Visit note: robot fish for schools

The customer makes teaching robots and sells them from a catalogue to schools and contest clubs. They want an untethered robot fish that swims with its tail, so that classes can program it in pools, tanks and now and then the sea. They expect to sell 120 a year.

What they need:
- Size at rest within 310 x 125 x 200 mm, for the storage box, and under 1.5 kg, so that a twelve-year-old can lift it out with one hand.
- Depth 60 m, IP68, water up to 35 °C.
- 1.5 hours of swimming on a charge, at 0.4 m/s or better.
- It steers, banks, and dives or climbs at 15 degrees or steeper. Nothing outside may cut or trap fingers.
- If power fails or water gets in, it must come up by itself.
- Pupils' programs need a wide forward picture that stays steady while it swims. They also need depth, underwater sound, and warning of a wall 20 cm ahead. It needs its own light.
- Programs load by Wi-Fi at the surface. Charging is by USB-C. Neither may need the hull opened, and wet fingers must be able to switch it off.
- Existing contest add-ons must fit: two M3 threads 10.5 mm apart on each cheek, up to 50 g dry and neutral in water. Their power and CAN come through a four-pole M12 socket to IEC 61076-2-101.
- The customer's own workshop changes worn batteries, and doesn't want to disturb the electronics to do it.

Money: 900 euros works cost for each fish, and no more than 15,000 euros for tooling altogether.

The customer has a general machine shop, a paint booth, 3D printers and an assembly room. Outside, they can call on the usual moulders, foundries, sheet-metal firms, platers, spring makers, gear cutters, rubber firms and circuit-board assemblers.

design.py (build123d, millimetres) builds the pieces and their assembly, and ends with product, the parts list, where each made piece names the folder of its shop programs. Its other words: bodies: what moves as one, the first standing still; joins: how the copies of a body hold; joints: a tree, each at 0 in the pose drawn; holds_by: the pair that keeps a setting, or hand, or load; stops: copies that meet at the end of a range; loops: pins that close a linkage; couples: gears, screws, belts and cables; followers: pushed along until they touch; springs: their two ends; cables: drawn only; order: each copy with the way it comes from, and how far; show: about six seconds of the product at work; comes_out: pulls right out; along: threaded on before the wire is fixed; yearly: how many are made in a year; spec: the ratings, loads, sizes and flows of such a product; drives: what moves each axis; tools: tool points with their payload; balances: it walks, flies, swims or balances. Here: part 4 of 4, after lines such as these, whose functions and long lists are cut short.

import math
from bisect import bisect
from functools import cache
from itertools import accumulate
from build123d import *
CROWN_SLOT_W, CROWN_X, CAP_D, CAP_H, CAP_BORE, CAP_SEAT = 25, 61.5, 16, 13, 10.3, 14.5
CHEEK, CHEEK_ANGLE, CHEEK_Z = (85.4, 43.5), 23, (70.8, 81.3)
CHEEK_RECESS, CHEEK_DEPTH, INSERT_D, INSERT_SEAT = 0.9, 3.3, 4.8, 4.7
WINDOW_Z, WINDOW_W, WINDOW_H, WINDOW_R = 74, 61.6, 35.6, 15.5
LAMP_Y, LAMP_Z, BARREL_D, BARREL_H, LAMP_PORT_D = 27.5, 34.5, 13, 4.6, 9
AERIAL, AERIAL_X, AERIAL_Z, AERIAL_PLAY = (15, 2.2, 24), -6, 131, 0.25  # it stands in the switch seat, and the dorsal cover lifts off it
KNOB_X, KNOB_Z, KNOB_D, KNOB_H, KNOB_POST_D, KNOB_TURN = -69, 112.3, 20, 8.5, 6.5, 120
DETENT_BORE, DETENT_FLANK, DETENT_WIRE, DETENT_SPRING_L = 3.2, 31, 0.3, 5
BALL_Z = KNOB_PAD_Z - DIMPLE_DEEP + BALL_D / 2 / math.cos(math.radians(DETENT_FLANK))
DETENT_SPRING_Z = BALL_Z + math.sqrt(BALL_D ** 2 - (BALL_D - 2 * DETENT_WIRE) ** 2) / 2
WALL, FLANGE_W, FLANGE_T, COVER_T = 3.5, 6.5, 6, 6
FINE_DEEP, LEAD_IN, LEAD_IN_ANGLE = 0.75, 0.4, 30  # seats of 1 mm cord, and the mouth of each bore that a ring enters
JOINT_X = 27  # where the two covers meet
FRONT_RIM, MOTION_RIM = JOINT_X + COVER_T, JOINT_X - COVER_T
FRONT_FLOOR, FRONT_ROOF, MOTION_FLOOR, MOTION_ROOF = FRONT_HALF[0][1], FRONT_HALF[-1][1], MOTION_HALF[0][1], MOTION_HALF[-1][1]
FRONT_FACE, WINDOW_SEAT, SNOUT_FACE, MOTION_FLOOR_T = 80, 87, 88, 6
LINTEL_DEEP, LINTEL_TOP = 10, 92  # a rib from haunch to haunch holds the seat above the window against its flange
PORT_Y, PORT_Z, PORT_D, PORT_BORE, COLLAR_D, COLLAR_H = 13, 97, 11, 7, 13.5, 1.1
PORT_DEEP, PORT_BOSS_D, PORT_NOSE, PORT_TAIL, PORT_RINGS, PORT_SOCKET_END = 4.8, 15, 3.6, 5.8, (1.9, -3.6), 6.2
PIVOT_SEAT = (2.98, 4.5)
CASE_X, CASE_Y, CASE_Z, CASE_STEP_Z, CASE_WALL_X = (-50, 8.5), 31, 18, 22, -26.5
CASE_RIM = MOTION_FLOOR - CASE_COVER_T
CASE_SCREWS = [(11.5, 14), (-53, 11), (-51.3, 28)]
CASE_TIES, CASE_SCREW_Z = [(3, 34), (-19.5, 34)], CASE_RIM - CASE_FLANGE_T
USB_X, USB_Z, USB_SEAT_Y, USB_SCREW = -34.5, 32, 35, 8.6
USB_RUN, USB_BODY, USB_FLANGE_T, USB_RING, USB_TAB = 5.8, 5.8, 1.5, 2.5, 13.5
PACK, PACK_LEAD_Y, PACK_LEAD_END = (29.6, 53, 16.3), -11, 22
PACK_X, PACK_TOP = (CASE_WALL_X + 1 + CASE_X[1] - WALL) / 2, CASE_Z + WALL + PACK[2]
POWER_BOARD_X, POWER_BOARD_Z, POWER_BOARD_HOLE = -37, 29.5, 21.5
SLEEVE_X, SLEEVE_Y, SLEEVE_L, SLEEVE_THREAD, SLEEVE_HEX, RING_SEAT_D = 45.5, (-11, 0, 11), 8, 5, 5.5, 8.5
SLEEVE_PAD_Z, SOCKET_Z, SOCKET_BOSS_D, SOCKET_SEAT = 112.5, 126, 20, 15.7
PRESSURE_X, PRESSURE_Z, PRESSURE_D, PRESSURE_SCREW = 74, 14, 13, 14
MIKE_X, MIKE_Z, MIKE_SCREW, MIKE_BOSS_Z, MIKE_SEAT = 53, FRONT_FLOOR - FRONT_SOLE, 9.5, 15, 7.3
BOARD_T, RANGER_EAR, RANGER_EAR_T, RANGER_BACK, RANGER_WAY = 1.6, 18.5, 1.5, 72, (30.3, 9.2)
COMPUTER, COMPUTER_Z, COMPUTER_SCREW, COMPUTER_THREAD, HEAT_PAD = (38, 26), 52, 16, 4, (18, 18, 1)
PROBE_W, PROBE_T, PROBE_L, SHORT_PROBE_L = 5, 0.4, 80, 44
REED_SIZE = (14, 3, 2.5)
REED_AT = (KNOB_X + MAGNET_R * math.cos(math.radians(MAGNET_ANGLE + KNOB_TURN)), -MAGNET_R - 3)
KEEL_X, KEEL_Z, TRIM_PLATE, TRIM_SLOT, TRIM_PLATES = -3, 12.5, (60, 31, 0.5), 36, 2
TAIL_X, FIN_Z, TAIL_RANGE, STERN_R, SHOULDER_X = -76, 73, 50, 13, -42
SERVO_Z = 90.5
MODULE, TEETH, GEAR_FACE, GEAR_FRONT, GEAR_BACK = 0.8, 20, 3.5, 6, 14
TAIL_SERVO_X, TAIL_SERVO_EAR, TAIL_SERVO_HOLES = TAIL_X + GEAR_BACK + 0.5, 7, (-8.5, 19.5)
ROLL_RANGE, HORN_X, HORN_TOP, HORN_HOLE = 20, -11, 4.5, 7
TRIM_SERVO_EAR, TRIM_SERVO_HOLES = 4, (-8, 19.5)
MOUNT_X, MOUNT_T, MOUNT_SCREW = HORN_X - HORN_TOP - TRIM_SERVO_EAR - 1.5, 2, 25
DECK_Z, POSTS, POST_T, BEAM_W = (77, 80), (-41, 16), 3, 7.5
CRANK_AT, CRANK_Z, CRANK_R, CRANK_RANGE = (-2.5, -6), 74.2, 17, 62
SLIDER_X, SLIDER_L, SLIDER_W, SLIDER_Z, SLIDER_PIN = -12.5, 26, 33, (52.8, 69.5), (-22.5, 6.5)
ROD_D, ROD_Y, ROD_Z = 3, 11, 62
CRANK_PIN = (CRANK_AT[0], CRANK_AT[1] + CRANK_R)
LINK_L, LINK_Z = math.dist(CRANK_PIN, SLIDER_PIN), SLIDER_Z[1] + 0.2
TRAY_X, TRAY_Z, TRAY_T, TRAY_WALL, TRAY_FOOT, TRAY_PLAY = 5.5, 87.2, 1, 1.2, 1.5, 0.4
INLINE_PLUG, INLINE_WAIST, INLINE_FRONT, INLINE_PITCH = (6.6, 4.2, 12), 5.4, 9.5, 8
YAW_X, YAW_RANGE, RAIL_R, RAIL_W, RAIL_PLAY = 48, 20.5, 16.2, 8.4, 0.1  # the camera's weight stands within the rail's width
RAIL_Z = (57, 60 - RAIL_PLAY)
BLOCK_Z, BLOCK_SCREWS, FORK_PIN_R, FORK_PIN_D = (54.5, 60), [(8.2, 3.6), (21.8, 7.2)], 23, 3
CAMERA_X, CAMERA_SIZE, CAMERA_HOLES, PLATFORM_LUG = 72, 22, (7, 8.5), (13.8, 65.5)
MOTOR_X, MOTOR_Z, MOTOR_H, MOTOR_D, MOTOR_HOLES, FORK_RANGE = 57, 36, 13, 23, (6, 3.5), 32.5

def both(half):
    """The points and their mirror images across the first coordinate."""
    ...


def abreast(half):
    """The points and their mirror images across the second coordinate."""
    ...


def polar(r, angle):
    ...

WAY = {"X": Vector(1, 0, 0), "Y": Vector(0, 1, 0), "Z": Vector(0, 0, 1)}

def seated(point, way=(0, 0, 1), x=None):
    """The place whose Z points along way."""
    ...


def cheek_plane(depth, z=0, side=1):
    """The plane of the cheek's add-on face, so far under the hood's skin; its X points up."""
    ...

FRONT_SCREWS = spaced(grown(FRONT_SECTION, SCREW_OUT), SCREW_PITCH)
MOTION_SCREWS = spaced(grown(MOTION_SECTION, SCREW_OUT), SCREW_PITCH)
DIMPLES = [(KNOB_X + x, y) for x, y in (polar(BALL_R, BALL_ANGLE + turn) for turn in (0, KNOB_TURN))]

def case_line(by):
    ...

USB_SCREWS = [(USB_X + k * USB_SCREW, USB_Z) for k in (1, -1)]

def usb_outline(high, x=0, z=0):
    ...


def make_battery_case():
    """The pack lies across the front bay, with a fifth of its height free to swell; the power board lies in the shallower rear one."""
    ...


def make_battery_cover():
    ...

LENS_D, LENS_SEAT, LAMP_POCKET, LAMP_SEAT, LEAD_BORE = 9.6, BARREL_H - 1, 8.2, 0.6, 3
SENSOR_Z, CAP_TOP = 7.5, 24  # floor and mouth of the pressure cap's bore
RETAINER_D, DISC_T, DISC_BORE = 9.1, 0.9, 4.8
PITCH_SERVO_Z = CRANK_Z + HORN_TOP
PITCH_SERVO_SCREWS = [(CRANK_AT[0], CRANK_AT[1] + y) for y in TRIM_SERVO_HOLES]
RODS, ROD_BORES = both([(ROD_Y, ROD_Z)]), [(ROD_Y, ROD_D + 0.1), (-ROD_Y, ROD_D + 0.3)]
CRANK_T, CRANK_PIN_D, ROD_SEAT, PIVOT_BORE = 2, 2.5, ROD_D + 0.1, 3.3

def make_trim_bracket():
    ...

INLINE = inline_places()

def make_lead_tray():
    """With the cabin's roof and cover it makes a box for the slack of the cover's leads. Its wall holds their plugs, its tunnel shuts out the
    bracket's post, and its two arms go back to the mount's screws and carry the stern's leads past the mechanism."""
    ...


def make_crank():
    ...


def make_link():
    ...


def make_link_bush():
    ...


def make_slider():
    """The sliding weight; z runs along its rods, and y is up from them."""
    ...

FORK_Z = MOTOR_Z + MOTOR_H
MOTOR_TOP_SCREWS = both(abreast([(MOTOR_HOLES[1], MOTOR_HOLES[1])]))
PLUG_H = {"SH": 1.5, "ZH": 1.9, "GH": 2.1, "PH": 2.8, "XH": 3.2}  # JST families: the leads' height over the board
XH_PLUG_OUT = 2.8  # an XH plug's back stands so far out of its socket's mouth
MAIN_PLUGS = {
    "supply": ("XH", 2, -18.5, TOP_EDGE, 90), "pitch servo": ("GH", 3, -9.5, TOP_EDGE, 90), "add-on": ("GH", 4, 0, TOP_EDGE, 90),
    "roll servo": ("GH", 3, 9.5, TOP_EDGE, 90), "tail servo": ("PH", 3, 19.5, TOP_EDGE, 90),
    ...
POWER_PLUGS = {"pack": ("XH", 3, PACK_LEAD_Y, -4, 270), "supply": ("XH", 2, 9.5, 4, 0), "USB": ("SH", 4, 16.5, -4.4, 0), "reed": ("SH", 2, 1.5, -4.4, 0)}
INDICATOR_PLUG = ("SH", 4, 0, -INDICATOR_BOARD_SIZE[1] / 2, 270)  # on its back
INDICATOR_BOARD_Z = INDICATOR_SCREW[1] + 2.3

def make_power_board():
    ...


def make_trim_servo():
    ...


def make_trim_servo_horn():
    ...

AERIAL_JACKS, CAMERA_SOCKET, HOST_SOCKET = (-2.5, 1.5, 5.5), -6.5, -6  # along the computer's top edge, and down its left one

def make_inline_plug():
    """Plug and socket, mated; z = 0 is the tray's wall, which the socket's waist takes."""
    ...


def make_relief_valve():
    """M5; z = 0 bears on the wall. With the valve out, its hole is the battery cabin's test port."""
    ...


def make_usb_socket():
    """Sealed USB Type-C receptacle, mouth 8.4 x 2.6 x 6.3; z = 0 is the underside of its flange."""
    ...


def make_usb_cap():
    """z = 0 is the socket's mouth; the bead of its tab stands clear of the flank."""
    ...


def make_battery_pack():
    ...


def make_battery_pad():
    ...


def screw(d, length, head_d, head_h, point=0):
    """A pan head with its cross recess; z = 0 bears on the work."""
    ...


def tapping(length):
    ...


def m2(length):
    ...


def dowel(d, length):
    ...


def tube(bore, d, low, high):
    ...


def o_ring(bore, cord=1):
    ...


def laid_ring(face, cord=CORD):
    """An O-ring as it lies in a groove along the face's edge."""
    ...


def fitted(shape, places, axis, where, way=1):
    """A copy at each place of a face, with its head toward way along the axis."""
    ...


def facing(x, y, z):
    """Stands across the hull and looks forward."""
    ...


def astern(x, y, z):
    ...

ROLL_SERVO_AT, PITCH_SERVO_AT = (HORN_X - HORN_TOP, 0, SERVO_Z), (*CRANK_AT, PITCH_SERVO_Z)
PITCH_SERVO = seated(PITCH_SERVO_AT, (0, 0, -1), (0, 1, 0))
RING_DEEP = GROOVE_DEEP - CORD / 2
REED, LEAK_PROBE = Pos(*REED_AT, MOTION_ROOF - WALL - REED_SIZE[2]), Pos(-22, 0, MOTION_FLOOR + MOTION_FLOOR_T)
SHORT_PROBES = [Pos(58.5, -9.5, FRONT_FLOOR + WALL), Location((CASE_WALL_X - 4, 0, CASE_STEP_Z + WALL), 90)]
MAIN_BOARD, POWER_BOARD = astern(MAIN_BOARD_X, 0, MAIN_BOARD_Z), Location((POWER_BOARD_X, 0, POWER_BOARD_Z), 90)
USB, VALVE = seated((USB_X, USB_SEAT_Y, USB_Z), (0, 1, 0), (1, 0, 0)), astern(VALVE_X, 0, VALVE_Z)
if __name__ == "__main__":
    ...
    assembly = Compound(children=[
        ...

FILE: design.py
        Location() * make_lead_tray(),  # Lead tray-1
        *[facing(TRAY_X, y, z) * Rot(0, 0, turn) * make_inline_plug() for y, z, turn in INLINE.values()],  # In-line plug
        *[place * make_trim_servo() for place in (facing(*ROLL_SERVO_AT), PITCH_SERVO)],  # Trim servo
        *[place * make_trim_servo_horn() for place in (seated(ROLL_SERVO_AT, (1, 0, 0), (0, 0, -1)), PITCH_SERVO)],  # Trim servo horn
        *fitted(m2(4), [(y, SERVO_Z) for y in TRIM_SERVO_HOLES], "X", MOUNT_X + 1.5),  # Roll servo screw
        Location() * make_trim_bracket(),  # Trim bracket-1
        *fitted(m2(5), [(0, SERVO_Z), (0, SERVO_Z - HORN_HOLE)], "X", HORN_X + 2.5),  # Bracket screw
        astern(MOTION_RIM + PIVOT_SEAT[1] - 0.5, 0, SERVO_Z) * dowel(3, 10),  # Pivot pin-1
        *fitted(screw(1.7, 6, 3.2, 1.4, 1.4), PITCH_SERVO_SCREWS, "Z", PITCH_SERVO_Z + TRIM_SERVO_EAR + 1.5),  # Pitch servo screw
        *fitted(dowel(ROD_D, POSTS[1] - POSTS[0] + 2 * POST_T), RODS, "X", POSTS[0] - POST_T),  # Guide rod
        facing(SLIDER_X, 0, ROD_Z) * make_slider(),  # Slider-1
        Location((*CRANK_AT, CRANK_Z - CRANK_T), 90) * make_crank(),  # Crank-1
        *fitted(m2(4), [CRANK_AT, (CRANK_AT[0], CRANK_AT[1] + HORN_HOLE)], "Z", CRANK_Z - CRANK_T, -1),  # Crank screw
        Pos(*CRANK_PIN, LINK_Z + 0.3) * dowel(CRANK_PIN_D, 5),  # Crank pin-1
        seated((*CRANK_PIN, LINK_Z), (0, 0, 1), Vector(SLIDER_PIN) - Vector(CRANK_PIN)) * make_link(),  # Link-1
        Pos(*SLIDER_PIN, SLIDER_Z[1]) * make_link_bush(),  # Link bush-1
        Pos(*SLIDER_PIN, SLIDER_Z[1] + 2.4) * m2(6),  # Link screw-1

        Location() * make_battery_case(),  # Battery case-1
        Pos(0, 0, CASE_RIM) * make_battery_cover(),  # Battery cover-1
        Pos(0, 0, CASE_RIM + RING_DEEP) * laid_ring(case_line(-WALL / 2)),  # Battery cabin seal-1
        *fitted(m2(8), abreast(CASE_SCREWS), "Z", CASE_SCREW_Z, -1),  # Case screw
        *fitted(tube(2, 3, -4, 0), abreast(CASE_TIES), "Z", MOTION_FLOOR, -1),  # Case tie insert
        *fitted(m2(12), abreast(CASE_TIES), "Z", CASE_SCREW_Z, -1),  # Case tie screw
        Pos(PACK_X, 0, CASE_Z + WALL) * make_battery_pack(),  # Battery pack-1
        Pos(PACK_X, 0, PACK_TOP) * make_battery_pad(),  # Battery pad-1
        POWER_BOARD * make_power_board(),  # Power board-1
        *fitted(tapping(6.5), abreast([(POWER_BOARD_X, POWER_BOARD_HOLE)]), "Z", POWER_BOARD_Z + BOARD_T),  # Power board screw
        USB * make_usb_socket(),  # USB socket-1
        USB * Pos(0, 0, -USB_RING) * laid_ring(usb_outline(USB_BODY + 0.1 - FINE_DEEP), 1),  # USB socket seal-1
        *fitted(tapping(6.5), USB_SCREWS, "Y", USB_SEAT_Y + USB_FLANGE_T),  # USB socket screw
        USB * Pos(0, 0, USB_FLANGE_T) * make_usb_cap(),  # USB cap-1
        VALVE * make_relief_valve(),  # Relief valve-1
        VALVE * Pos(0, 0, -FINE_DEEP / 2) * o_ring(5),  # Valve seal-1
    ])


# ================================================================ product
def made(name, material, finish, **more):
    return {name: {"folder": name.lower().replace(" ", "_"), "material": material, "finish": finish, **more}}


def bought(what, *names, **more):
    return {name: {"bought": what, **more} for name in names}


def thread(d, pitch, start, end, male=False):
    return {"male": male, "d": d, "pitch": pitch, "from": list(start), "to": list(end)}


def tapped(places, start, end):
    return [thread(2, 0.4, (*p, start), (*p, end)) for p in places]


def each(name, count, first=1):
    return [f"{name}-{k}" for k in range(first, first + count)]


FORE, AFT, UP, DOWN, LEFT, RIGHT = [1, 0, 0], [-1, 0, 0], [0, 0, 1], [0, 0, -1], [0, 1, 0], [0, -1, 0]


def put(copies, way=None, travel=15, **more):
    copies = [copies] if isinstance(copies, str) else copies
    return {"put": [c if c[0] == "@" or c[-1].isdigit() else c + "-1" for c in copies], **({"from": way, "travel": travel} if way else {}), **more}


def group(name, *steps):
    return {"group": name, "steps": list(steps)}


def from_both_sides(name, count):
    return [put(each(name, count), LEFT), put(each(name, count, count + 1), RIGHT)]


YELLOW, BLACK, GREY, DARK = "#f5a623 paint", "#1d1d1f paint", "#46474a paint", "#2a2a2c paint"
FOAM = "#2a2a2c foam"
STEEL, ACETAL, ALU, SHEET = "stainless steel 316", "acetal (POM)", "aluminium 6061-T6", "aluminium 5052-H32"
PLATE_GREY, RING = "#6a6b6e anodised aluminium", {"material": "silicone", "finish": "#b8462e rubber"}
STAINLESS = {"material": "stainless steel 316", "finish": "stainless steel"}

PIECES = {
    **made("Hood", "PA12", YELLOW), **made("Dorsal cover", "PA12", YELLOW), **made("Switch seat", "PA12", YELLOW),
    **made("Left flank panel", "PA12", YELLOW), **made("Right flank panel", "PA12", YELLOW),
    **made("Chin", "PA12", BLACK), **made("Belly", "PA12", BLACK), **made("Power knob", "PA12", BLACK),
    **made("Left cheek pod", "PA12", DARK), **made("Right cheek pod", "PA12", DARK),
    **made("Left side plate", SHEET, PLATE_GREY), **made("Right side plate", SHEET, PLATE_GREY), **made("Lower side plate", SHEET, PLATE_GREY),
    **made("Cheek insert", STEEL, "stainless steel"), **made("Skid", "PA12", BLACK), **made("Skid spacer", ALU, "anodised aluminium"),
    **made("Keel float", "foam", FOAM), **made("Flank float", "foam", FOAM), **made("Stern float", "foam", FOAM), **made("Back float", "foam", FOAM),
    **made("Saddle float", "foam", FOAM), **made("Trim plate", STEEL, "stainless steel"), **made("Detent spring", "stainless steel 304", "stainless steel"),
    **made("Crown cap", ACETAL, "#1d1d1f plastic", threads=[thread(12, 1, (0, 0, FINE_DEEP), (0, 0, CAP_BORE - 1.6))]),
    **made("Front cabin", "PA12", GREY, inside=BLACK), **made("Motion cabin", "PA12", DARK), **made("Battery case", "PA12", DARK),
    **made("Rear cover", ALU, "#46474a anodised aluminium"), **made("Motion cover", ALU, "#46474a anodised aluminium"),
    **made("Battery cover", ALU, "#46474a anodised aluminium"),
    **made("Port tube", ALU, "anodised aluminium"), **made("Window", "PC", "#2c2e33 clear"), **made("Lamp lens", "acrylic", "clear"),
    **made("Lamp barrel", ALU, "#1d1d1f anodised aluminium"),
    **made("Infrared window", "acrylic", "#1c1618 plastic"), **made("Indicator window", "acrylic", "clear"), **made("Light guide", "acrylic", "#2c2e33 clear"),
    **made("Antenna sleeve", "brass C360", "brass"), **made("Pressure cap", ACETAL, "#1d1d1f plastic"),
    **made("Backing disc", ACETAL, "white plastic"), **made("Sensor retainer", "brass C360", "brass"),
    **made("Sensor clamp", SHEET, PLATE_GREY), **made("Microphone holder", "PA12", "#2a2a2c plastic"),
    **made("Curved rail", ALU, "#1d1d1f anodised aluminium"), **made("Guide block", ACETAL, "white plastic"), **made("Camera platform", "PA12", "#8a8c90 plastic"),
    **made("Camera plate", SHEET, "#1d1d1f anodised aluminium"), **made("Fork", ACETAL, "white plastic"), **made("Motor seat", "PA12", "#8a8c90 plastic"),
    **made("Tail shaft", STEEL, "stainless steel"), **made("Seal bush", "phosphor bronze", "bronze"), **made("Lower bush", ACETAL, "#1d1d1f plastic"),
    **made("Fin pin", STEEL, "stainless steel"), **made("Fin sleeve", ACETAL, "#1d1d1f plastic"), **made("Fin spring", "stainless steel 304", "stainless steel"),
    **made("Fin seat", "PA12", "#1d1d1f plastic"), **made("Fin sheet", "stainless spring steel 301", "stainless steel"), **made("Tail fin", "silicone", "#1d1d1f rubber"),
    **made("Trim bracket", "PA12", "#8a8c90 plastic"), **made("Lead tray", "PA12", "#8a8c90 plastic"), **made("Roll mount", SHEET, "aluminium"), **made("Crank", SHEET, "aluminium"),
    **made("Link", ACETAL, "white plastic"), **made("Link bush", "brass C360", "brass"), **made("Slider", "brass C360", "brass"),
    **made("Main board", "FR4", "green"), **made("Power board", "FR4", "green"), **made("Indicator board", "FR4", "green"),

    **bought("TAPPING 2.2x8", "Pod screw", "Dorsal screw", **STAINLESS),
    **bought("TAPPING 2.2x6.5", "Rangefinder screw", "Indicator screw", "Main board screw", "Rail screw", "Camera plate screw",
             "Bush screw", "Tail servo screw", "Power board screw", "USB socket screw", **STAINLESS),
    **bought("TAPPING 2.2x9.5", "Hood screw", "Chin screw", "Seat screw", "Window screw", "Clamp screw", "Holder screw", "Motor seat screw", "Mount screw", **STAINLESS),
    **bought("ISO7045 M2x8", "Rear cover screw", "Motion cover screw", "Case screw", **STAINLESS),
    **bought("ISO7045 M2x16", "Tie screw", **STAINLESS), **bought("ISO7045 M2x12", "Case tie screw", "Skid screw", **STAINLESS), **bought("TAPPING 1.7x6", "Pitch servo screw", **STAINLESS),
    **bought("ISO7045 M2x4", "Roll servo screw", "Crank screw", **STAINLESS),
    **bought("ISO7045 M2x5", "Arm screw", "Jaw screw", "Fork screw", "Bracket screw", "Computer screw", **STAINLESS),
    **bought("ISO7045 M2x6", "Camera screw", "Platform screw", "Stator screw", "Servo gear screw", "Link screw", **STAINLESS),
    **bought("ISO4026 M3x10", "Fin pin screw", **STAINLESS), **bought("ISO4026 M3x3", "Shaft gear screw", **STAINLESS),
    **bought("INSERT M2x4", "Jaw insert", "Skid insert", "Front cabin insert", "Motion cabin insert", "Case tie insert"), **bought("INSERT M2x3", "Belly insert"),
    **bought("ISO4017 M3x12", "Keel bolt", **STAINLESS), **bought("ISO7089 M3", "Keel washer", **STAINLESS), **bought("ISO10511 M3", "Keel nut", **STAINLESS),
    **bought("screw plug M3 x 4, head 7 across", "Test plug", **STAINLESS, threads=[thread(3, 0.5, (0, 0, -4), (0, 0, 0), True)]),
    **bought("BALL 3", "Detent ball", **STAINLESS),
    **bought("ISO2338 2x5", "Knob pin", **STAINLESS), **bought("ISO2338 2.5x5", "Crank pin", **STAINLESS),
    **bought("coiled spring pin ISO 8750 1.5 x 8", "Bayonet dowel", material="stainless spring steel 301", finish="stainless steel"), **bought("ISO2338 3x10", "Pivot pin", "Fork pin", "Cover guide pin", "Case guide pin", **STAINLESS),
    **bought("ground stainless rod 3 h6 x 63", "Guide rod", **STAINLESS), **bought("MAGNET 4x6", "Magnet"),
    **bought("ORING 1.8x0.8", "Pressure sensor seal", **RING), **bought("ORING 3x1", "Test plug seal", **RING), **bought("ORING 8x1", "Bush seal", material="rubber FKM"),
    **bought("ORING 5x1", "Valve seal", **RING), **bought("ORING 6x1", "Sleeve seal", **RING), **bought("ORING 5x1.5", "Hydrophone seal", **RING),
    **bought("ORING 6x1", "Shaft seal", material="rubber FKM"), **bought("ORING 7x1", "Barrel seal", **RING), **bought("ORING 9x1", "Port seal", **RING),
    **bought("ORING 11x1", "Pressure cap seal", **RING), **bought("ORING 12x1", "Crown cap seal", **RING), **bought("ORING 12x1.5", "Socket seal", **RING),
    **bought("silicone O-ring, 1 cord, 8 bore", "USB socket seal", **RING),
    **bought("silicone O-ring, 1 cord, 27 bore", "Infrared window seal", **RING), **bought("silicone O-ring, 1 cord, 16 bore", "Indicator window seal", **RING),
    **bought("silicone sleeving 2 x 3, cut 4 long", "Lamp lead grommet", **RING), **bought("silicone sleeving 4 x 6, cut 6 long", "Sensor lead grommet", **RING),
    **bought("silicone O-ring, 1.5 cord, 93 bore", "Front cabin seal", **RING), **bought("silicone O-ring, 1.5 cord, 71 bore", "Motion cabin seal", **RING),
    **bought("silicone O-ring, 1.5 cord, 68 bore", "Battery cabin seal", **RING), **bought("silicone O-ring, 1.8 cord, 48.7 bore", "Window seal", material="silicone", finish="black rubber"),
    **bought("mitre gear, module 0.8, 20 teeth, 5 mm bore with M3 set screw", "Shaft gear", material="brass", finish="brass", grams=6.7,
             threads=[thread(3, 0.5, (5.4, 0, GEAR_BACK - 2.2), (2.4, 0, GEAR_BACK - 2.2))]),
    **bought("mitre gear, module 0.8, 20 teeth, 25T servo spline", "Servo gear", material="brass", finish="brass", grams=7.4),
    **bought("micro servo 23 x 12 x 27.5, 7.4 V, 0.64 N m stall, metal gears, potentiometer", "Tail servo", finish="#7a1f24 anodised aluminium", grams=19),
    **bought("micro servo 23 x 12 x 27.5, 7.4 V, 0.64 N m stall, metal gears, potentiometer", "Tail servo output", material="stainless steel 303", finish="stainless steel", grams=1, threads=tapped([(0, 0)], 4, -1)),
    **bought("slim servo 23.5 x 8 x 16.8, 7.4 V, 0.28 N m stall, potentiometer, with horn", "Trim servo", finish="#27496d anodised aluminium", grams=8),
    **bought("slim servo 23.5 x 8 x 16.8, 7.4 V, 0.28 N m stall, potentiometer, with horn", "Trim servo horn", finish="aluminium", grams=1,
             threads=[*tapped([(0, 0)], HORN_TOP, 0.5), *tapped([(HORN_HOLE, 0)], HORN_TOP, 2)]),
    **bought("brushless gimbal motor 1806, 7.4 V, 0.025 N m peak, with magnetic encoder", "Gimbal stator", finish="copper", grams=11, threads=tapped(abreast([(0, MOTOR_HOLES[0])]), 0, 4)),
    **bought("brushless gimbal motor 1806, 7.4 V, 0.025 N m peak, with magnetic encoder", "Gimbal rotor", finish="#1d1d1f anodised aluminium", grams=8, threads=tapped(MOTOR_TOP_SCREWS, MOTOR_H, 10)),
    **bought("USB camera head 22 x 22, 150 degree lens, 5 V 0.5 W", "Camera", finish="black plastic", grams=13, threads=tapped(both(abreast([CAMERA_HOLES])), 0, -5)),
    **bought("Linux image computer 38 x 26 with Wi-Fi, three U.FL jacks, 5 V 1 W", "Image computer", finish="green plastic", grams=6),
    **bought("self-adhesive thermal gap pad 18 x 18 x 1, 3 W/mK, insulating", "Heat pad", material="silicone", finish="#7f93b0 rubber", grams=0.9),
    **bought("infrared distance sensor GP2Y0A21, 5 V 0.15 W", "Rangefinder", finish="black plastic", grams=3.6),
    **bought("white LED 3 V 1 W on an 8 mm aluminium base, with leads", "Lamp", finish="#e8e4d0 plastic", grams=0.5),
    **bought("pressure sensor module MS5837-30BA, 3.3 V", "Pressure sensor", finish="white plastic", grams=0.3),
    **bought("potted piezo hydrophone 10 x 7", "Hydrophone", finish="black plastic", grams=1.5),
    **bought("M12 panel socket, 4 pins, IP68, front mounting", "Add-on socket", finish="nickel", grams=12,
             threads=[thread(12, 1, (0, 0, -9), (0, 0, 0), True), thread(12, 1, (0, 0, 12), (0, 0, 3.6), True)]),
    **bought("M8 pin insert with keyed shroud, 8 poles, A-coded, 1.5 A a pole, with leads", "Port plug", material="PBT-GF30", finish="black plastic", grams=0.6),
    **bought("M8 socket insert, 8 poles, A-coded, 1.5 A a pole, with leads", "Port socket", material="PBT-GF30", finish="black plastic", grams=0.6),
    **bought("pressure relief valve M5, opens at 0.3 bar", "Relief valve", **STAINLESS, grams=2, threads=[thread(5, 0.8, (0, 0, -5), (0, 0, 0), True)]),
    **bought("keyed wire-to-wire plug and panel socket, 4 poles, 1.25 pitch, 1.5 A a pole", "In-line plug", material="PA6", finish="white plastic", grams=0.3),
    **bought("self-adhesive leak-sensing tape 5 wide, two tracks, cut 80 long, with leads", "Leak probe", finish="blue plastic", grams=0.2),
    **bought("self-adhesive leak-sensing tape 5 wide, two tracks, cut 44 long, with leads", "Short leak probe", finish="blue plastic", grams=0.1),
    **bought("USB-C panel socket, IP68, with flange and leads", "USB socket", finish="black plastic", grams=1.5),
    **bought("USB-C sealing cap with pull tab and tether", "USB cap", material="silicone", finish="black rubber", grams=0.9),
    **bought("lithium polymer battery pack 7.4 V 1.5 Ah with protection and thermistor", "Battery pack", finish="#2f5fa8 plastic", grams=62),
    **bought("tungsten alloy bar 8 x 7, 44 long", "Brow weight", material="tungsten", finish="#55575a steel", grams=45),
    **bought("tungsten alloy bar 6 x 6, 24 long", "Jaw weight", material="tungsten", finish="#55575a steel", grams=15.5),
    **bought("self-adhesive foam pad 20 x 46 x 4", "Battery pad", material="foam", finish="black foam", grams=0.2),
    **bought("reed switch, normally open, 10 to 15 AT, 10 W, moulded, with leads", "Reed switch", finish="black plastic", grams=0.3),
    **bought("two-part epoxy potting compound", "Aerial lead potting", finish="black plastic", grams=0.09),
    **bought("potted three-feed aerial, 2.4 GHz, with leads and U.FL plugs", "Aerial", finish="black plastic", grams=1.5),
}

CHEEK_IN = [list(-cheek_plane(0, 0, side).z_dir) for side in (1, -1)]
ORDER = [
    # front cabin
    put("Front cabin"), put(each("Front cabin insert", len(FRONT_SCREWS)), AFT), put(each("Skid insert", 2), DOWN),
    *(group(f"lamp {k}", put(f"Lamp barrel-{k}"), put(f"Barrel seal-{k}", AFT), put(f"Lamp lead grommet-{k}", AFT), put(f"Lamp-{k}", FORE), put(f"Lamp lens-{k}", FORE))
      for k in (1, 2)),
    put("@lamp 1", FORE, 20), put("@lamp 2", FORE, 20),
    *(step for name in ("Infrared window", "Indicator window") for step in (group(name.lower(), put(name), put(f"{name} seal", AFT)), put(f"@{name.lower()}", FORE))),
    *(step for k in (1, 2, 3) for step in (group(f"sleeve {k}", put(f"Antenna sleeve-{k}"), put(f"Sleeve seal-{k}", DOWN)), put(f"@sleeve {k}", UP, 20))),
    put(each("Aerial lead potting", 3), in_place="poured"), put("Socket seal", UP), put("Add-on socket", UP, 25),
    group("sensor", put("Pressure sensor"), put("Pressure sensor seal", DOWN)),
    group("pressure unit", put("Pressure cap"), put("Pressure cap seal", UP), put("Backing disc", UP, 25),
          put("@sensor", UP, 25), put("Sensor retainer", UP, 25), put("Sensor lead grommet", UP, 25)),
    put("@pressure unit", DOWN, 25), put("Sensor clamp", DOWN), put(each("Clamp screw", 2), DOWN),
    put("Hydrophone seal", DOWN), put("Hydrophone", DOWN), put("Microphone holder", DOWN), put(each("Holder screw", 2), DOWN),
    put("Short leak probe-1", path=[[0, 0, 3], [-55, 0, 0]]),
    put("Rangefinder", AFT, 60), put(each("Rangefinder screw", 2), AFT, 60), put("Indicator board", path=[[-1.5, 0, 0], [0, 0, -3], [-50, 0, 0]]), put(each("Indicator screw", 2), AFT, 55),
    group("camera", put("Guide block"), put("Fork pin", DOWN), put("Curved rail", UP), put("Camera platform", UP, 20), put(each("Platform screw", 4), UP), put("Camera", UP, 25),
          put("Camera plate", FORE, 35), put(each("Camera screw", 4), FORE, 35), put(each("Camera plate screw", 2), FORE, 35)),
    put("@camera", AFT, 80), put(each("Rail screw", 4), AFT, 55),
    group("gimbal", put("Motor seat"), put(["Gimbal stator", "Gimbal rotor"], UP), put(each("Stator screw", 2), DOWN), put("Fork", UP), put(each("Fork screw", 4), UP)),
    put("@gimbal", AFT, 50), put(each("Motor seat screw", 2), AFT, 30),
    put("Window seal", FORE), put("Window", FORE, 20), put(each("Window screw", 8), FORE, 30),
    put("Main board", AFT, 20), put(each("Main board screw", 4), AFT, 20),
    *(group(f"test plug {k}", put(f"Test plug-{k}"), put(f"Test plug seal-{k}", way)) for k, way in ((1, FORE), (2, AFT))),
    group("computer", put("Image computer"), put("Heat pad", AFT)),
    group("rear cover", put("Rear cover"), put(each("Port socket", 2), AFT), put("Front cabin seal", FORE), put("@computer", FORE), put(each("Computer screw", 2), FORE)),
    put("@rear cover", AFT), put(each("Rear cover screw", len(FRONT_SCREWS)), AFT), put("@test plug 1", AFT),
    *(group(f"port {k}", put(f"Port tube-{k}"), put(f"Port seal-{2 * k - 1}", way), put(f"Port seal-{2 * k}", back), put(f"Port plug-{k}", back))
      for k, way, back in ((1, FORE, AFT), (2, FORE, AFT), (3, UP, DOWN))),
    # motion cabin
    group("seal bush", put("Seal bush"), put("Shaft seal-1", DOWN), put("Shaft seal-2", UP), put("Bush seal", UP)),
    group("fin pin", put("Fin pin"), put("Fin spring", AFT, 25), put("Fin sleeve", AFT, 25), put("Bayonet dowel", LEFT)),
    group("tail servo", put(["Tail servo", "Tail servo output"]), put("Servo gear", AFT), put("Servo gear screw", AFT)),
    group("roll servo", put("Roll mount"), put(["Trim servo-1", "Trim servo horn-1"], FORE, 20), put(each("Roll servo screw", 2), FORE)),
    group("crank", put("Crank"), put("Crank pin", DOWN)),
    group("weight", put("Slider"), put("Link bush", UP), put("Link", UP), put("Link screw", UP)),
    group("trim unit", put("Trim bracket"), put("@roll servo", path=[[-1, 0, 0], [0, 0, 20]]), put(each("Bracket screw", 2), path=[[7, 0, 0], [0, 0, 20]]),
          put(["Trim servo-2", "Trim servo horn-2"], UP, 25), put(each("Pitch servo screw", 2), UP, 25), put("@crank", DOWN, 25), put(each("Crank screw", 2), DOWN, 25),
          put("@weight", DOWN, 25), put(each("Guide rod", 2), FORE, 75)),
    group("lead tray", put("Lead tray"), *(put(f"In-line plug-{k}", [0, *polar(1, 90 + turn)], 10) for k, (_, _, turn) in enumerate(INLINE.values(), 1))),
    group("motion cover", put("Motion cover"), put("Pivot pin", AFT), put(each("Cover guide pin", 2), FORE), put("@port 1", FORE), put("@port 2", FORE), put("Motion cabin seal", AFT)),
    group("battery cover", put("Battery cover"), put(each("Case guide pin", 2), UP), put("@port 3", UP), put("Battery cabin seal", DOWN)),
    group("USB socket", put("USB socket"), put("USB socket seal", RIGHT)),
    # the pack is plugged in while it is still in the hand, and its lead is laid on top of it as it goes down
    group("battery", put("Battery case"), put("Short leak probe-2", UP, 20), put("@USB socket", LEFT), put(each("USB socket screw", 2), LEFT), put("Power board", UP, 20), put(each("Power board screw", 2), UP, 20),
          put("Battery pack", UP, 25), put("Battery pad", UP), put("@battery cover", UP), put(each("Case screw", 6), DOWN, 25), put("Valve seal", AFT), put("Relief valve", AFT),
          put("Keel float", FORE, 20)),
    group("stern", put("Motion cabin"), put(each("Motion cabin insert", len(MOTION_SCREWS)), FORE), put(each("Case tie insert", 4), DOWN), put("Port socket-3", DOWN),
          put("Reed switch", FORE, 100), put("Leak probe", path=[[0, 0, 6], [95, 0, 0]]), put("@seal bush", DOWN, 50), put("Shaft gear", FORE, 110),
          put("Tail shaft", DOWN, 65), put("@fin pin", AFT, 25), put("Fin pin screw", DOWN, 35), put("Lower bush", DOWN, 30), put("Bush screw", AFT), put("Shaft gear screw", FORE, 105),
          put("@tail servo", path=[[4.4, 0, 0], [0, 0, -13], [100, 0, 0]]), put(each("Tail servo screw", 2), FORE, 90),
          put("@trim unit", FORE, 80), put("@lead tray", FORE, 50), put(each("Mount screw", 2), FORE, 60), put("@motion cover", FORE), put(each("Motion cover screw", len(MOTION_SCREWS)), FORE),
          put("@test plug 2", FORE), put("@battery", DOWN), put(each("Case tie screw", 4), DOWN, 30), put("Stern float", DOWN)),
    put("@stern", AFT), put(each("Tie screw", 4), AFT, 25), *from_both_sides("Flank float", 1),
    # fairing
    group("back floats", put("Back float"), put("Saddle float", FORE)), put("@back floats", UP, 25), put("Switch seat", UP, 30), put(each("Seat screw", 2), UP, 30),
    group("knob", put("Power knob"), put("Magnet", DOWN), put("Detent spring", DOWN), put("Detent ball", DOWN)), put("@knob", UP), put("Knob pin", LEFT, 25),
    put("Aerial", UP), put("Dorsal cover", UP, 30), *from_both_sides("Dorsal screw", 2),
    group("hood", put("Hood"), put("Light guide", AFT, 20), put("Left side plate", path=[[0, -4, 0], [0, 0, -30]]), put(each("Cheek insert", 2), CHEEK_IN[0], 8),
          put("Right side plate", path=[[0, 4, 0], [0, 0, -30]]), put(each("Cheek insert", 2, 3), CHEEK_IN[1], 8)),
    put("@hood", FORE, 150), put(each("Hood screw", 2), UP, 25),
    group("chin", put("Chin"), put("Brow weight", AFT, 60), put("Jaw weight", AFT, 60), *from_both_sides("Jaw insert", 2),
          put("Left cheek pod", LEFT), put("Right cheek pod", RIGHT), put(each("Pod screw", 2), DOWN), *from_both_sides("Lower side plate", 1), *from_both_sides("Jaw screw", 2)),
    put("@chin", FORE, 100), put(each("Chin screw", 2), FORE, 30),
    group("belly", put("Belly"), put("Left flank panel", RIGHT, 12), put("Right flank panel", LEFT, 12), put(each("Belly insert", 2), DOWN), put("Keel bolt", UP, 20)),
    put("@belly", AFT, 150), *from_both_sides("Arm screw", 5),
    put(each("Skid spacer", 2), DOWN), put(each("Skid", 2), DOWN), put(each("Skid screw", 4), DOWN, 25),
    *(put(plate, DOWN, 20) for plate in each("Trim plate", TRIM_PLATES)), put("Keel washer", DOWN), put("Keel nut", DOWN),
    put("Crown cap seal", UP, 20), put("Crown cap", UP, 20), put("USB cap", LEFT, 25),
    # two-part silicone is cast cold round seat and sheet
    group("fin", put("Fin seat"), put("Fin sheet", RIGHT), put("Tail fin", in_place="poured")),
    put("@fin", AFT, 20, turn={"at": [TAIL_X, 0, FIN_Z], "axis": FORE, "angle": 90}),
]

# Every screw in metal gets a threadlocker that is safe for plastics; it also keeps water out of the threads in aluminium
JOINS = [
    *([f"Cheek insert-{k}", "Hood-1", "press"] for k in range(1, 5)),
    # set in hot
    *([insert, host, "press"] for name, count, host in (
        ("Jaw insert", 4, "Chin-1"), ("Belly insert", 2, "Belly-1"), ("Skid insert", 2, "Front cabin-1"), ("Front cabin insert", len(FRONT_SCREWS), "Front cabin-1"),
        ("Motion cabin insert", len(MOTION_SCREWS), "Motion cabin-1"), ("Case tie insert", 4, "Motion cabin-1")) for insert in each(name, count)),
    # plugs and sockets are potted in a jig that clocks their keys, so that each cabin is tight by itself
    *([f"Port plug-{k}", f"Port tube-{k}", "glue"] for k in (1, 2, 3)),
    *([f"Port tube-{k}", wall, "glue"] for k, wall in enumerate(("Motion cover-1", "Motion cover-1", "Battery cover-1"), 1)),
    *([f"Port socket-{k}", wall, "glue"] for k, wall in enumerate(("Rear cover-1", "Rear cover-1", "Motion cabin-1"), 1)),
    ["Left flank panel-1", "Belly-1", "glue"], ["Right flank panel-1", "Belly-1", "glue"],
    ["Magnet-1", "Power knob-1", "glue"],  # potted, so that no water reaches it
    ["Knob pin-1", "Power knob-1", "glue"], ["Reed switch-1", "Motion cabin-1", "glue"],
    *([f"Aerial lead potting-{k}", f"Antenna sleeve-{k}", "glue"] for k in (1, 2, 3)),
    ["Light guide-1", "Hood-1", "glue"], ["Heat pad-1", "Image computer-1", "glue"],
    *([pin, wall, "press"] for name, wall in (("Cover guide pin", "Motion cover-1"), ("Case guide pin", "Battery cover-1")) for pin in each(name, 2)),
    *([f"{name}-{k}", f"Lamp barrel-{k}", "glue"] for name in ("Lamp", "Lamp lens", "Lamp lead grommet") for k in (1, 2)), ["Sensor lead grommet-1", "Sensor retainer-1", "glue"],
    ["Sensor retainer-1", "Pressure cap-1", "press"], ["Seal bush-1", "Motion cabin-1", "glue"], ["Bayonet dowel-1", "Fin pin-1", "press"],
    ["Tail fin-1", "Fin seat-1", "overmould"], ["Tail fin-1", "Fin sheet-1", "overmould"],
    ["Fin seat-1", "Bayonet dowel-1", "snap"],  # a bayonet: nothing bends, the coil spring holds the dowel in its notch
    ["Pivot pin-1", "Motion cover-1", "press"], ["Fork pin-1", "Guide block-1", "press"],
    ["Crank pin-1", "Crank-1", "press"], ["Guide rod-1", "Trim bracket-1", "glue"], ["Guide rod-2", "Trim bracket-1", "glue"],
    ["Leak probe-1", "Motion cabin-1", "glue"], ["Short leak probe-1", "Front cabin-1", "glue"], ["Short leak probe-2", "Battery case-1", "glue"],
    ["Brow weight-1", "Chin-1", "glue"], ["Jaw weight-1", "Chin-1", "glue"], ["Battery pad-1", "Battery pack-1", "glue"],
    ["Keel float-1", "Battery case-1", "press"], *([name, "Motion cabin-1", "press"] for name in ("Stern float-1", *each("Flank float", 2))),
    ["Saddle float-1", "Back float-1", "glue"],
]

def laid(d, body, way):
    """Points and headings of a lead that runs straight, and bends round each corner."""
    p = [Vector(q) for q in way]
    runs = [(b - a).normalized() for a, b in zip(p, p[1:])]
    reach = [0, *(4.2 * d * math.tan(math.radians(u.get_angle(v)) / 2) for u, v in zip(runs, runs[1:])), 0]
    share = [min(1, (b - a).length / (s + t)) if s + t else 1 for a, b, s, t in zip(p, p[1:], reach, reach[1:])]
    reach = [r * min(share[max(k - 1, 0):k + 1]) for k, r in enumerate(reach)]
    for k, run in enumerate(runs):
        a, b = p[k] + run * reach[k], p[k + 1] - run * reach[k + 1]
        if reach[k] > 1:
            before = runs[k - 1]
            middle = p[k] + (run - before).normalized() * (reach[k] * math.tan(math.radians(before.get_angle(run)) / 4))
            yield [body, list(middle), list((before + run).normalized())]
        yield from ([body, list(q), list(run)] for q in ((a, b) if (b - a).length > 0.8 else (b if k else a,)))


def beside(way, across):
    """A way moved aside by across at its start; it turns with the way at each corner."""
    p = [Vector(q) for q in way]
    runs = [(b - a).normalized() for a, b in zip(p, p[1:])]
    for q, before, after in zip(p, [runs[0], *runs], [*runs, runs[-1]]):
        mitre = (before + after).normalized()
        yield q + across - before * (across.dot(mitre) / before.dot(mitre))
        across -= mitre * (2 * across.dot(mitre))


def lead(d, colours, *way, body=None, then=(), flat_on="X"):
    """Cores side by side, from a socket on a board that lies across flat_on; then: their way on a moving body, after a free loop."""
    row = (Vector(way[1]) - Vector(way[0])).cross(WAY[flat_on]).normalized() * (d + 0.05)
    for k, colour in enumerate(colours):
        core = list(beside([*way, *then], row * (k - (len(colours) - 1) / 2)))
        yield {"d": d, "finish": f"{colour} rubber", "through": [*laid(d, "hull", core[:len(way)]), *(laid(d, body, core[len(way):]) if then else ())]}


def plug(board, socket, *runs):
    """The socket's mouth, and points so far out in front of it."""
    family, _, u, v, way = socket
    return [tuple((board * Pos(u + polar(r, way)[0], v + polar(r, way)[1], BOARD_T + PLUG_H[family])).position) for r in (0, *runs)]


def main(name, *runs):
    return plug(MAIN_BOARD, MAIN_PLUGS[name], *runs)


def power(name, *runs):
    return plug(POWER_BOARD, POWER_PLUGS[name], *runs)


TWO, THREE, FOUR = ("red", "black"), ("black", "red", "white"), ("red", "white", "blue", "black")
POWER_CORE, MOTOR_CORE, SIGNAL_CORE, COAX = 1.3, 0.8, 0.6, 1.1  # AWG 22, 28 and 32
PLUG_X, SOCKET_X, PLUG_Z, SOCKET_TOP = JOINT_X - PORT_TAIL, JOINT_X + PORT_SOCKET_END, MOTION_FLOOR - PORT_TAIL, MOTION_FLOOR + PORT_SOCKET_END
INDICATOR_LEAD_Z = LINTEL_TOP + 1.5  # the indicator's lead lies over the lintel
CAMERA_TOP, INLINE_BACK = WINDOW_Z + CAMERA_SIZE / 2, INLINE_FRONT - INLINE_PLUG[2]
COMPUTER_X, COMPUTER_TOP, PACK_FACE = FRONT_RIM + BOARD_T + PLUG_H["SH"], COMPUTER_Z + COMPUTER[1] / 2, PACK_X - PACK[0] / 2
PROBE_Z = [place.position.Z + PROBE_T for place in (*SHORT_PROBES, LEAK_PROBE)]


def pigtail(name, d, colours, x, z):
    """A lead of the motion cover: it leaves its port at the height z, makes one turn in the tray at x, and goes to its in-line plug."""
    y, height, turn = INLINE[name]
    side = 1 if y > 0 else -1
    roof = [] if turn else [(x, side * 14.6, height)]
    return lead(d, colours, (PLUG_X, side * PORT_Y, z), (x, side * PORT_Y, z), (x, side * 14, TRAY_Z + 3), (x, side * (29 if turn else 27.5), TRAY_Z + 3), *roof, (x, y, height), (INLINE_FRONT, y, height), flat_on="Z")


def inline(name, x):
    """The back of a lead's in-line plug, and a point at x behind it."""
    y, z, _ = INLINE[name]
    return (INLINE_BACK, y, z), (x, y, z)


def pack_core(k):
    """From the back of the pack's plug up the ramp, and along the pack's top beside the pad to its far corner."""
    x, y, z = power("pack", XH_PLUG_OUT)[1]
    y, lane, high = y + 2.5 * k, PACK_FACE + 2 - 1.4 * k, PACK_TOP + 1.2
    return (x, y, z), (CASE_WALL_X + 0.3, y, z), (CASE_WALL_X + 0.3, y + 6, high), (lane, 3 + k, high), (lane, PACK_LEAD_END - 3, high), (lane, PACK_LEAD_END, PACK_TOP)


# No lead leaves its cabin: each ends on a port's plug or socket, and these mate as the cabins are pushed together. The motion cover's
# leads are drawn at their full length, and are plugged in while the cover lies on top of its flange. Those on the two other
# covers are 30 longer than drawn, and fold behind the main board and over the power board, where nothing moves. The others are tacked
# to the wall with silicone, and the rangefinder's and the probes' are soldered on
CABLES = [
    # battery cabin, and the charging cap's tether
    *(core for k, colour in zip((-1, 0, 1), ("red", "black", "white")) for core in lead(POWER_CORE, [colour], *pack_core(k), flat_on="Z")),
    *lead(MOTOR_CORE, FOUR, *power("USB", 3), (USB_X + 2.5, 22.5, USB_Z + 0.6), (USB_X + 2.5, USB_SEAT_Y - 7.5, USB_Z + 0.6), flat_on="Z"),
    *lead(SIGNAL_CORE, ("blue", "black"), *power("reed", 3), (-33, 10.5, 35), (-35.3, 18, 35), (-35.3, 18, PLUG_Z), flat_on="Z"),
    *lead(POWER_CORE, TWO, *power("supply", XH_PLUG_OUT + 0.5), (-38.3, 19.5, 34), (-38.3, 19.5, PLUG_Z), flat_on="Z"),
    *lead(SIGNAL_CORE, TWO, (-29.2, 21, PROBE_Z[1]), (-29.2, 26.2, PROBE_Z[1] + 0.3), (-29.2, 26.2, 35), (-35.6, 20.3, 35), (-35.6, 20.3, PLUG_Z), flat_on="Z"),
    {"d": 1, "finish": "black rubber", "through": [["hull", [USB_X + USB_SCREW - 1.2, USB_SEAT_Y + USB_FLANGE_T, USB_Z + 2.7], LEFT], ["hull", [USB_X + 7.5, 44, USB_Z + 3], LEFT],
                                                 ["charging cap", [USB_X + 4.5, USB_SEAT_Y + USB_FLANGE_T + USB_TAB, USB_Z], AFT]]},
    # motion cabin: the cover's leads in the tray, and from their plugs aft, over the mechanism
    *pigtail("supply", MOTOR_CORE, ("red", "red", "black", "black"), 13, PORT_Z + 1.3), *pigtail("pitch servo", MOTOR_CORE, THREE, 17.5, PORT_Z - 0.5),
    *pigtail("tail servo", MOTOR_CORE, THREE, 13, PORT_Z + 1.3), *pigtail("leak", SIGNAL_CORE, TWO, 15.3, PORT_Z + 0.3), *pigtail("roll servo", MOTOR_CORE, THREE, 17.5, PORT_Z - 0.7),
    *lead(SIGNAL_CORE, ("blue", "black"), (-38.5, 18, SOCKET_TOP), (-38.5, 18, 54), (-50, 15, 54), (-50, 15, 99), (-50, REED_AT[1], 104.2), (REED_AT[0] + REED_SIZE[0] / 2, REED_AT[1], 104.2), flat_on="Y"),
    *lead(POWER_CORE, TWO, (-36.3, 19, SOCKET_TOP), (-36.3, 19, 54.3), (-36.3, 31.3, 59.5), (-36.3, 31.3, 83), (-36.3, 26.3, 93.8), (-36.3, 18.5, 99.5), (-16, 18.5, 99.5),
          *inline("supply", -9)[::-1], flat_on="Y"),
    *lead(MOTOR_CORE, THREE, *inline("tail servo", -9), (-16, -18.7, 99), (-31, -18.7, 99), (-37, -22.5, 95.5), (-37, -24, 86), (-37, -17.3, 86), flat_on="Z"),
    *lead(MOTOR_CORE, THREE, *inline("roll servo", -22), (-29.5, -12, 98.5), (-29.5, -12, SERVO_Z), (-29.5, -6, SERVO_Z), flat_on="Z"),
    *lead(MOTOR_CORE, THREE, *inline("pitch servo", -10), body="trim bracket", then=[(-10, 9.5, 89), (CRANK_AT[0] - 4, 9.5, 89)], flat_on="Z"),
    *lead(SIGNAL_CORE, TWO, *inline("leak", -7), (-13, -15.3, 101.3), (-42, -15.3, 101.3), (-47.5, -23, 93), (-47.5, -23, 58), (-49, -12, 51), (-49, -PROBE_W / 2 + 1, PROBE_Z[2]), flat_on="Z"),
    *lead(SIGNAL_CORE, TWO, (-47, PROBE_W / 2 - 1, PROBE_Z[2]), (-47, 10, 51), (-46.5, 20.3, 54), (-38.3, 20.3, 54), (-38.3, 20.3, SOCKET_TOP), flat_on="Z"),
    # front cabin
    *lead(POWER_CORE, TWO, *main("supply", 9.6), (SOCKET_X, 14, 97.6)),
    *lead(MOTOR_CORE, THREE, *main("tail servo", 10), (SOCKET_X, -14.3, 97.5)),
    *lead(MOTOR_CORE, THREE, *main("roll servo", 10), (SOCKET_X, -11.4, 97.5)),
    *lead(MOTOR_CORE, THREE, *main("pitch servo", 10), (SOCKET_X, 11.3, 98)),
    *lead(SIGNAL_CORE, TWO, *main("leak", 4.6), (45, -10, PROBE_Z[0] + 0.3)),
    *lead(SIGNAL_CORE, TWO, (37.5, -9.5, PROBE_Z[0]), (37.5, -9.5, 29), (34.3, -23.5, 35), (34.3, -23.5, 84), (35, -16, 89), (37, -13, 91), (37, -13, 95), (SOCKET_X, -13, 95)),
    *lead(MOTOR_CORE, FOUR, *main("add-on", 11), (50, 5.5, 102), (CROWN_X, 0, 102), (CROWN_X, 0, SOCKET_Z - 11)),
    *lead(SIGNAL_CORE, FOUR, *main("indicator", 7), (57, 31, 71), (57, 31, INDICATOR_LEAD_Z), (70.9, 12, INDICATOR_LEAD_Z), (70.9, 0, INDICATOR_LEAD_Z), (70.9, 0, INDICATOR_BOARD_Z + INDICATOR_PLUG[3])),
    *lead(SIGNAL_CORE, FOUR, *main("computer", 2.5), (COMPUTER_X, 30.5, 61), (COMPUTER_X, 30.5, COMPUTER_Z + HOST_SOCKET), (COMPUTER_X, COMPUTER[0] / 2, COMPUTER_Z + HOST_SOCKET)),
    # the camera's one lead hangs from the roof in a free bow, and enters it next to the yaw axis
    *lead(SIGNAL_CORE, FOUR, (COMPUTER_X, CAMERA_SOCKET, COMPUTER_TOP), (COMPUTER_X, CAMERA_SOCKET, 103), (COMPUTER_X, -5.5, SLEEVE_PAD_Z - 0.5), (53, -5.5, SLEEVE_PAD_Z - 0.5),
          body="camera", then=[(YAW_X + 4, 0, CAMERA_TOP + 4), (YAW_X + 4, 0, CAMERA_TOP)]),
    *lead(SIGNAL_CORE, THREE, *main("gimbal", 5), (48, 29, 52), (MOTOR_X, 20, MOTOR_Z + 2), (MOTOR_X, MOTOR_D / 2 - 0.5, MOTOR_Z + 2)),
    *lead(SIGNAL_CORE, FOUR, *main("encoder", 4), (45.3, -28, 60), (45.3, -27, 47), (MOTOR_X, -20, MOTOR_Z + 2), (MOTOR_X, 0.5 - MOTOR_D / 2, MOTOR_Z + 2)),
    *lead(SIGNAL_CORE, THREE, *main("rangefinder", 7), (56, -31, 51.5), (67.5, -14, 35), (67.5, -2, 31), (RANGER_BACK, -2, 31)),
    *(core for name, side in (("left lamp", 1), ("right lamp", -1))
      for core in lead(SIGNAL_CORE, TWO, *main(name, 6), (57, side * 30, 44), (65, side * LAMP_Y, LAMP_Z), (FRONT_FACE + LAMP_SEAT, side * LAMP_Y, LAMP_Z))),
    *lead(SIGNAL_CORE, TWO, *main("hydrophone", 5.4), (46, 3, 26.6), (MIKE_X, 0, 27.5), (MIKE_X, 0, MIKE_Z + 4)),
    *lead(SIGNAL_CORE, FOUR, *main("pressure", 5.4), (47, -3, 26.6), (58, -3, 26.6), (66, 0, 26.6), (PRESSURE_X, 0, 26.6), (PRESSURE_X, 0, SENSOR_Z + DISC_T + 1)),
    # the aerial's leads lie still from end to end, and plug into the computer
    *(core for k, y, jack in zip((-1, 0, 1), SLEEVE_Y, AERIAL_JACKS)
      for core in lead(COAX, ["black"], (AERIAL_X + AERIAL[0] / 2, 0, 133.3 + 1.3 * k), (8, 0, 133.3 + 1.3 * k), (18, 2 * k, 132.7 + 1.3 * k), (34, y * 0.7, 128.6), (SLEEVE_X, y, 129),
                       (SLEEVE_X, y, 106.5), (COMPUTER_X, jack, 106.5), (COMPUTER_X, jack, COMPUTER_TOP), flat_on="Z")),
]


def hinge(name, on, moves, at, axis, low=None, high=None, **more):
    return {"name": name, "type": "hinge", "on": on, "moves": moves, "at": list(at), "axis": axis, **({"range": [low, high]} if low is not None else {}), **more}


product = {
    "name": "Educational underwater robot fish",
    "yearly": 120,
    "pieces": PIECES,
    "bodies": {
        "hull": ["Front cabin-1"],
        "tail": ["Tail shaft-1", "Shaft gear-1", "Shaft gear screw-1", "Fin pin-1", "Fin pin screw-1", "Bayonet dowel-1", "Fin spring-1", "Fin sleeve-1",
                 "Fin seat-1", "Fin sheet-1", "Tail fin-1"],
        "tail servo output": ["Tail servo output-1", "Servo gear-1", "Servo gear screw-1"],
        "trim bracket": ["Trim bracket-1", "Trim servo horn-1", *each("Bracket screw", 2), "Trim servo-2", *each("Pitch servo screw", 2), *each("Guide rod", 2)],
        "crank": ["Trim servo horn-2", "Crank-1", "Crank pin-1", *each("Crank screw", 2)],
        "link": ["Link-1"],
        "slider": ["Slider-1", "Link bush-1", "Link screw-1"],
        "fork": ["Gimbal rotor-1", "Fork-1", *each("Fork screw", 4)],
        "camera": ["Camera platform-1", "Guide block-1", "Fork pin-1", "Camera-1", "Camera plate-1", *each("Platform screw", 4), *each("Camera screw", 4), *each("Camera plate screw", 2)],
        "knob": ["Power knob-1", "Knob pin-1", "Magnet-1", "Detent spring-1"],
        "detent": ["Detent ball-1"],
        "charging cap": ["USB cap-1"],
    },
    "joins": JOINS,
    "joints": [
        hinge("tail", "hull", "tail", (TAIL_X, 0, FIN_Z), UP, -TAIL_RANGE, TAIL_RANGE),
        hinge("tail servo", "hull", "tail servo output", (TAIL_SERVO_X, 0, SERVO_Z), FORE),
        hinge("roll trim", "hull", "trim bracket", ROLL_SERVO_AT, FORE, -ROLL_RANGE, ROLL_RANGE),
        hinge("pitch trim", "trim bracket", "crank", PITCH_SERVO_AT, UP, -CRANK_RANGE, CRANK_RANGE),
        hinge("link", "crank", "link", (*CRANK_PIN, LINK_Z + 1), UP),
        {"name": "slider", "type": "slide", "on": "trim bracket", "moves": "slider", "at": [SLIDER_X, 0, ROD_Z], "axis": FORE, "range": [-15.5, 15.5]},
        hinge("stabiliser", "hull", "fork", (MOTOR_X, 0, FORK_Z), UP, -FORK_RANGE, FORK_RANGE),
        hinge("camera yaw", "hull", "camera", (YAW_X, 0, sum(RAIL_Z) / 2), UP, -YAW_RANGE, YAW_RANGE),
        hinge("power knob", "hull", "knob", (KNOB_X, 0, KNOB_Z + 3), UP, 0, KNOB_TURN, holds_by=["Detent ball-1", "Switch seat-1"]),
        {"name": "detent", "type": "slide", "on": "knob", "moves": "detent", "at": [*DIMPLES[0], BALL_Z], "axis": UP, "range": [0, 0.8]},
        {"name": "charging cap", "type": "slide", "on": "hull", "moves": "charging cap", "at": [USB_X, USB_SEAT_Y, USB_Z], "axis": LEFT, "range": [0, 25], "comes_out": True,
         "holds_by": ["USB cap-1", "USB socket-1"]},
    ],
    "stops": [{"joint": "power knob", "at": at, "between": ["Power knob-1", "Switch seat-1"]} for at in (0, KNOB_TURN)]
             + [{"joint": "slider", "at": at, "between": ["Slider-1", "Trim bracket-1"]} for at in (-15.5, 15.5)],
    "loops": [{"between": ["link", "slider"], "at": [*SLIDER_PIN, LINK_Z + 1], "axis": UP},
              {"between": ["fork", "camera"], "type": "slot", "at": [YAW_X + FORK_PIN_R, 0, FORK_Z + 1.5], "axis": UP, "along": FORE}],
    "followers": [{"joint": "detent", "between": ["Detent ball-1", "Switch seat-1"], "toward": -1}],
    "springs": [{"copy": "Detent spring-1", "from": ["detent", [*DIMPLES[0], DETENT_SPRING_Z]], "to": ["knob", [*DIMPLES[0], DETENT_SPRING_Z + DETENT_SPRING_L]]}],
    "couples": [{"follows": "tail servo", "drive": "tail", "ratio": -1, "between": ["Servo gear-1", "Shaft gear-1"]}],
    "drives": [
        {"joint": "tail", "by": ["Tail servo-1", "Tail servo output-1"], "rated": 0.2, "peak": 0.6, "speed": 600},
        {"joint": "roll trim", "by": ["Trim servo-1", "Trim servo horn-1"], "rated": 0.09, "peak": 0.27, "speed": 400},
        {"joint": "pitch trim", "by": ["Trim servo-2", "Trim servo horn-2"], "rated": 0.09, "peak": 0.27, "speed": 400},
        {"joint": "stabiliser", "by": ["Gimbal stator-1", "Gimbal rotor-1"], "rated": 0.01, "peak": 0.025, "speed": 900},
    ],
    "tools": [{"on": "Cheek insert-3", "at": list(cheek_plane(CHEEK_RECESS, CHEEK_Z[0], -1).origin), "payload_kg": 0.05}],
    "balances": True,
    # Rails
    #   pack      7.4 V, 3 A at the peak: two cells > 4 A fuse > P-MOSFET on the power board > floor port > left port > main board, two poles a side
    #   5 V       0.6 A, step-down converter on the main board;  3.3 V  0.15 A, linear regulator from 5 V
    #   charging  5 V, 1 A: USB-C socket > SH lead > two-cell charger on the power board
    # Ports, 8 poles each.  floor: supply, reed, leak probe;  left: supply, pitch servo;  right: tail and roll servos, leak probes
    # Loads, each on its own lead to the main board
    #   tail servo 1 A (PH), roll and pitch servos 0.4 A each (GH): pack rail, pulses from the controller, own potentiometers
    #   gimbal motor 0.4 A (SH, 3 ways): three-phase driver on the pack rail;  its encoder and the pressure sensor: 3.3 V, I2C
    #   lamps in series: resistor and MOSFET on the pack rail, pulsed to a mean of 0.3 A;  indicator (SH, 5 ways): 3.3 V, three outputs
    #   image computer 0.3 A (SH, 6 ways) with its camera (USB): 5 V, serial line, three coaxial leads to the aerial;  rangefinder (ZH): 5 V, analogue input
    #   hydrophone: amplifier, analogue input;  add-on socket: pack rail over a 0.5 A resettable fuse, CAN
    #   leak probes, a strip on each cabin's floor, side by side on one analogue input: 5 ml wet one, nose up or down;
    #   then the fish swims up, and if its power fails it still floats
    # The image computer does the image work under water, and sends bearings down the serial line. The controller's boot loader
    # takes programs from that line (Wi-Fi, at the surface) or from the add-on socket's CAN, with the hull shut.
    # Stop: the knob takes its magnet off the reed switch, the MOSFET opens, and every drive is dead. There are no brakes or fans.
    "cables": CABLES,
    "order": ORDER,
    "show": [
        {"light": True, "seconds": 0.3},
        *({"move": {"tail": 22 * k, "stabiliser": -23 * k}, "seconds": 0.35} for k in (1, -1, 1, -1)),
        *({"move": {"tail": 22 * k, "stabiliser": -23 * k, "pitch trim": -60}, "seconds": 0.4} for k in (1, -1, 1, -1)),
        *({"move": {"tail": 28 + 20 * k, "stabiliser": -15 - 15 * k, "pitch trim": 0, "roll trim": 18}, "seconds": 0.4} for k in (1, -1, 1)),
        *({"move": {"tail": -28 + 20 * k, "stabiliser": 15 - 15 * k, "pitch trim": 60, "roll trim": -18}, "seconds": 0.45} for k in (-1, 1, -1)),
        {"move": {"tail": 0, "stabiliser": 0, "pitch trim": 0, "roll trim": 0}, "seconds": 0.5},
    ],
    "spec": {"size": [273, 110, 175], "grams": 1200, "volts": 7.4, "watts": 6.5, "run_hours": 1.5, "ip": 68, "depth_m": 60, "ambient": 35},
}
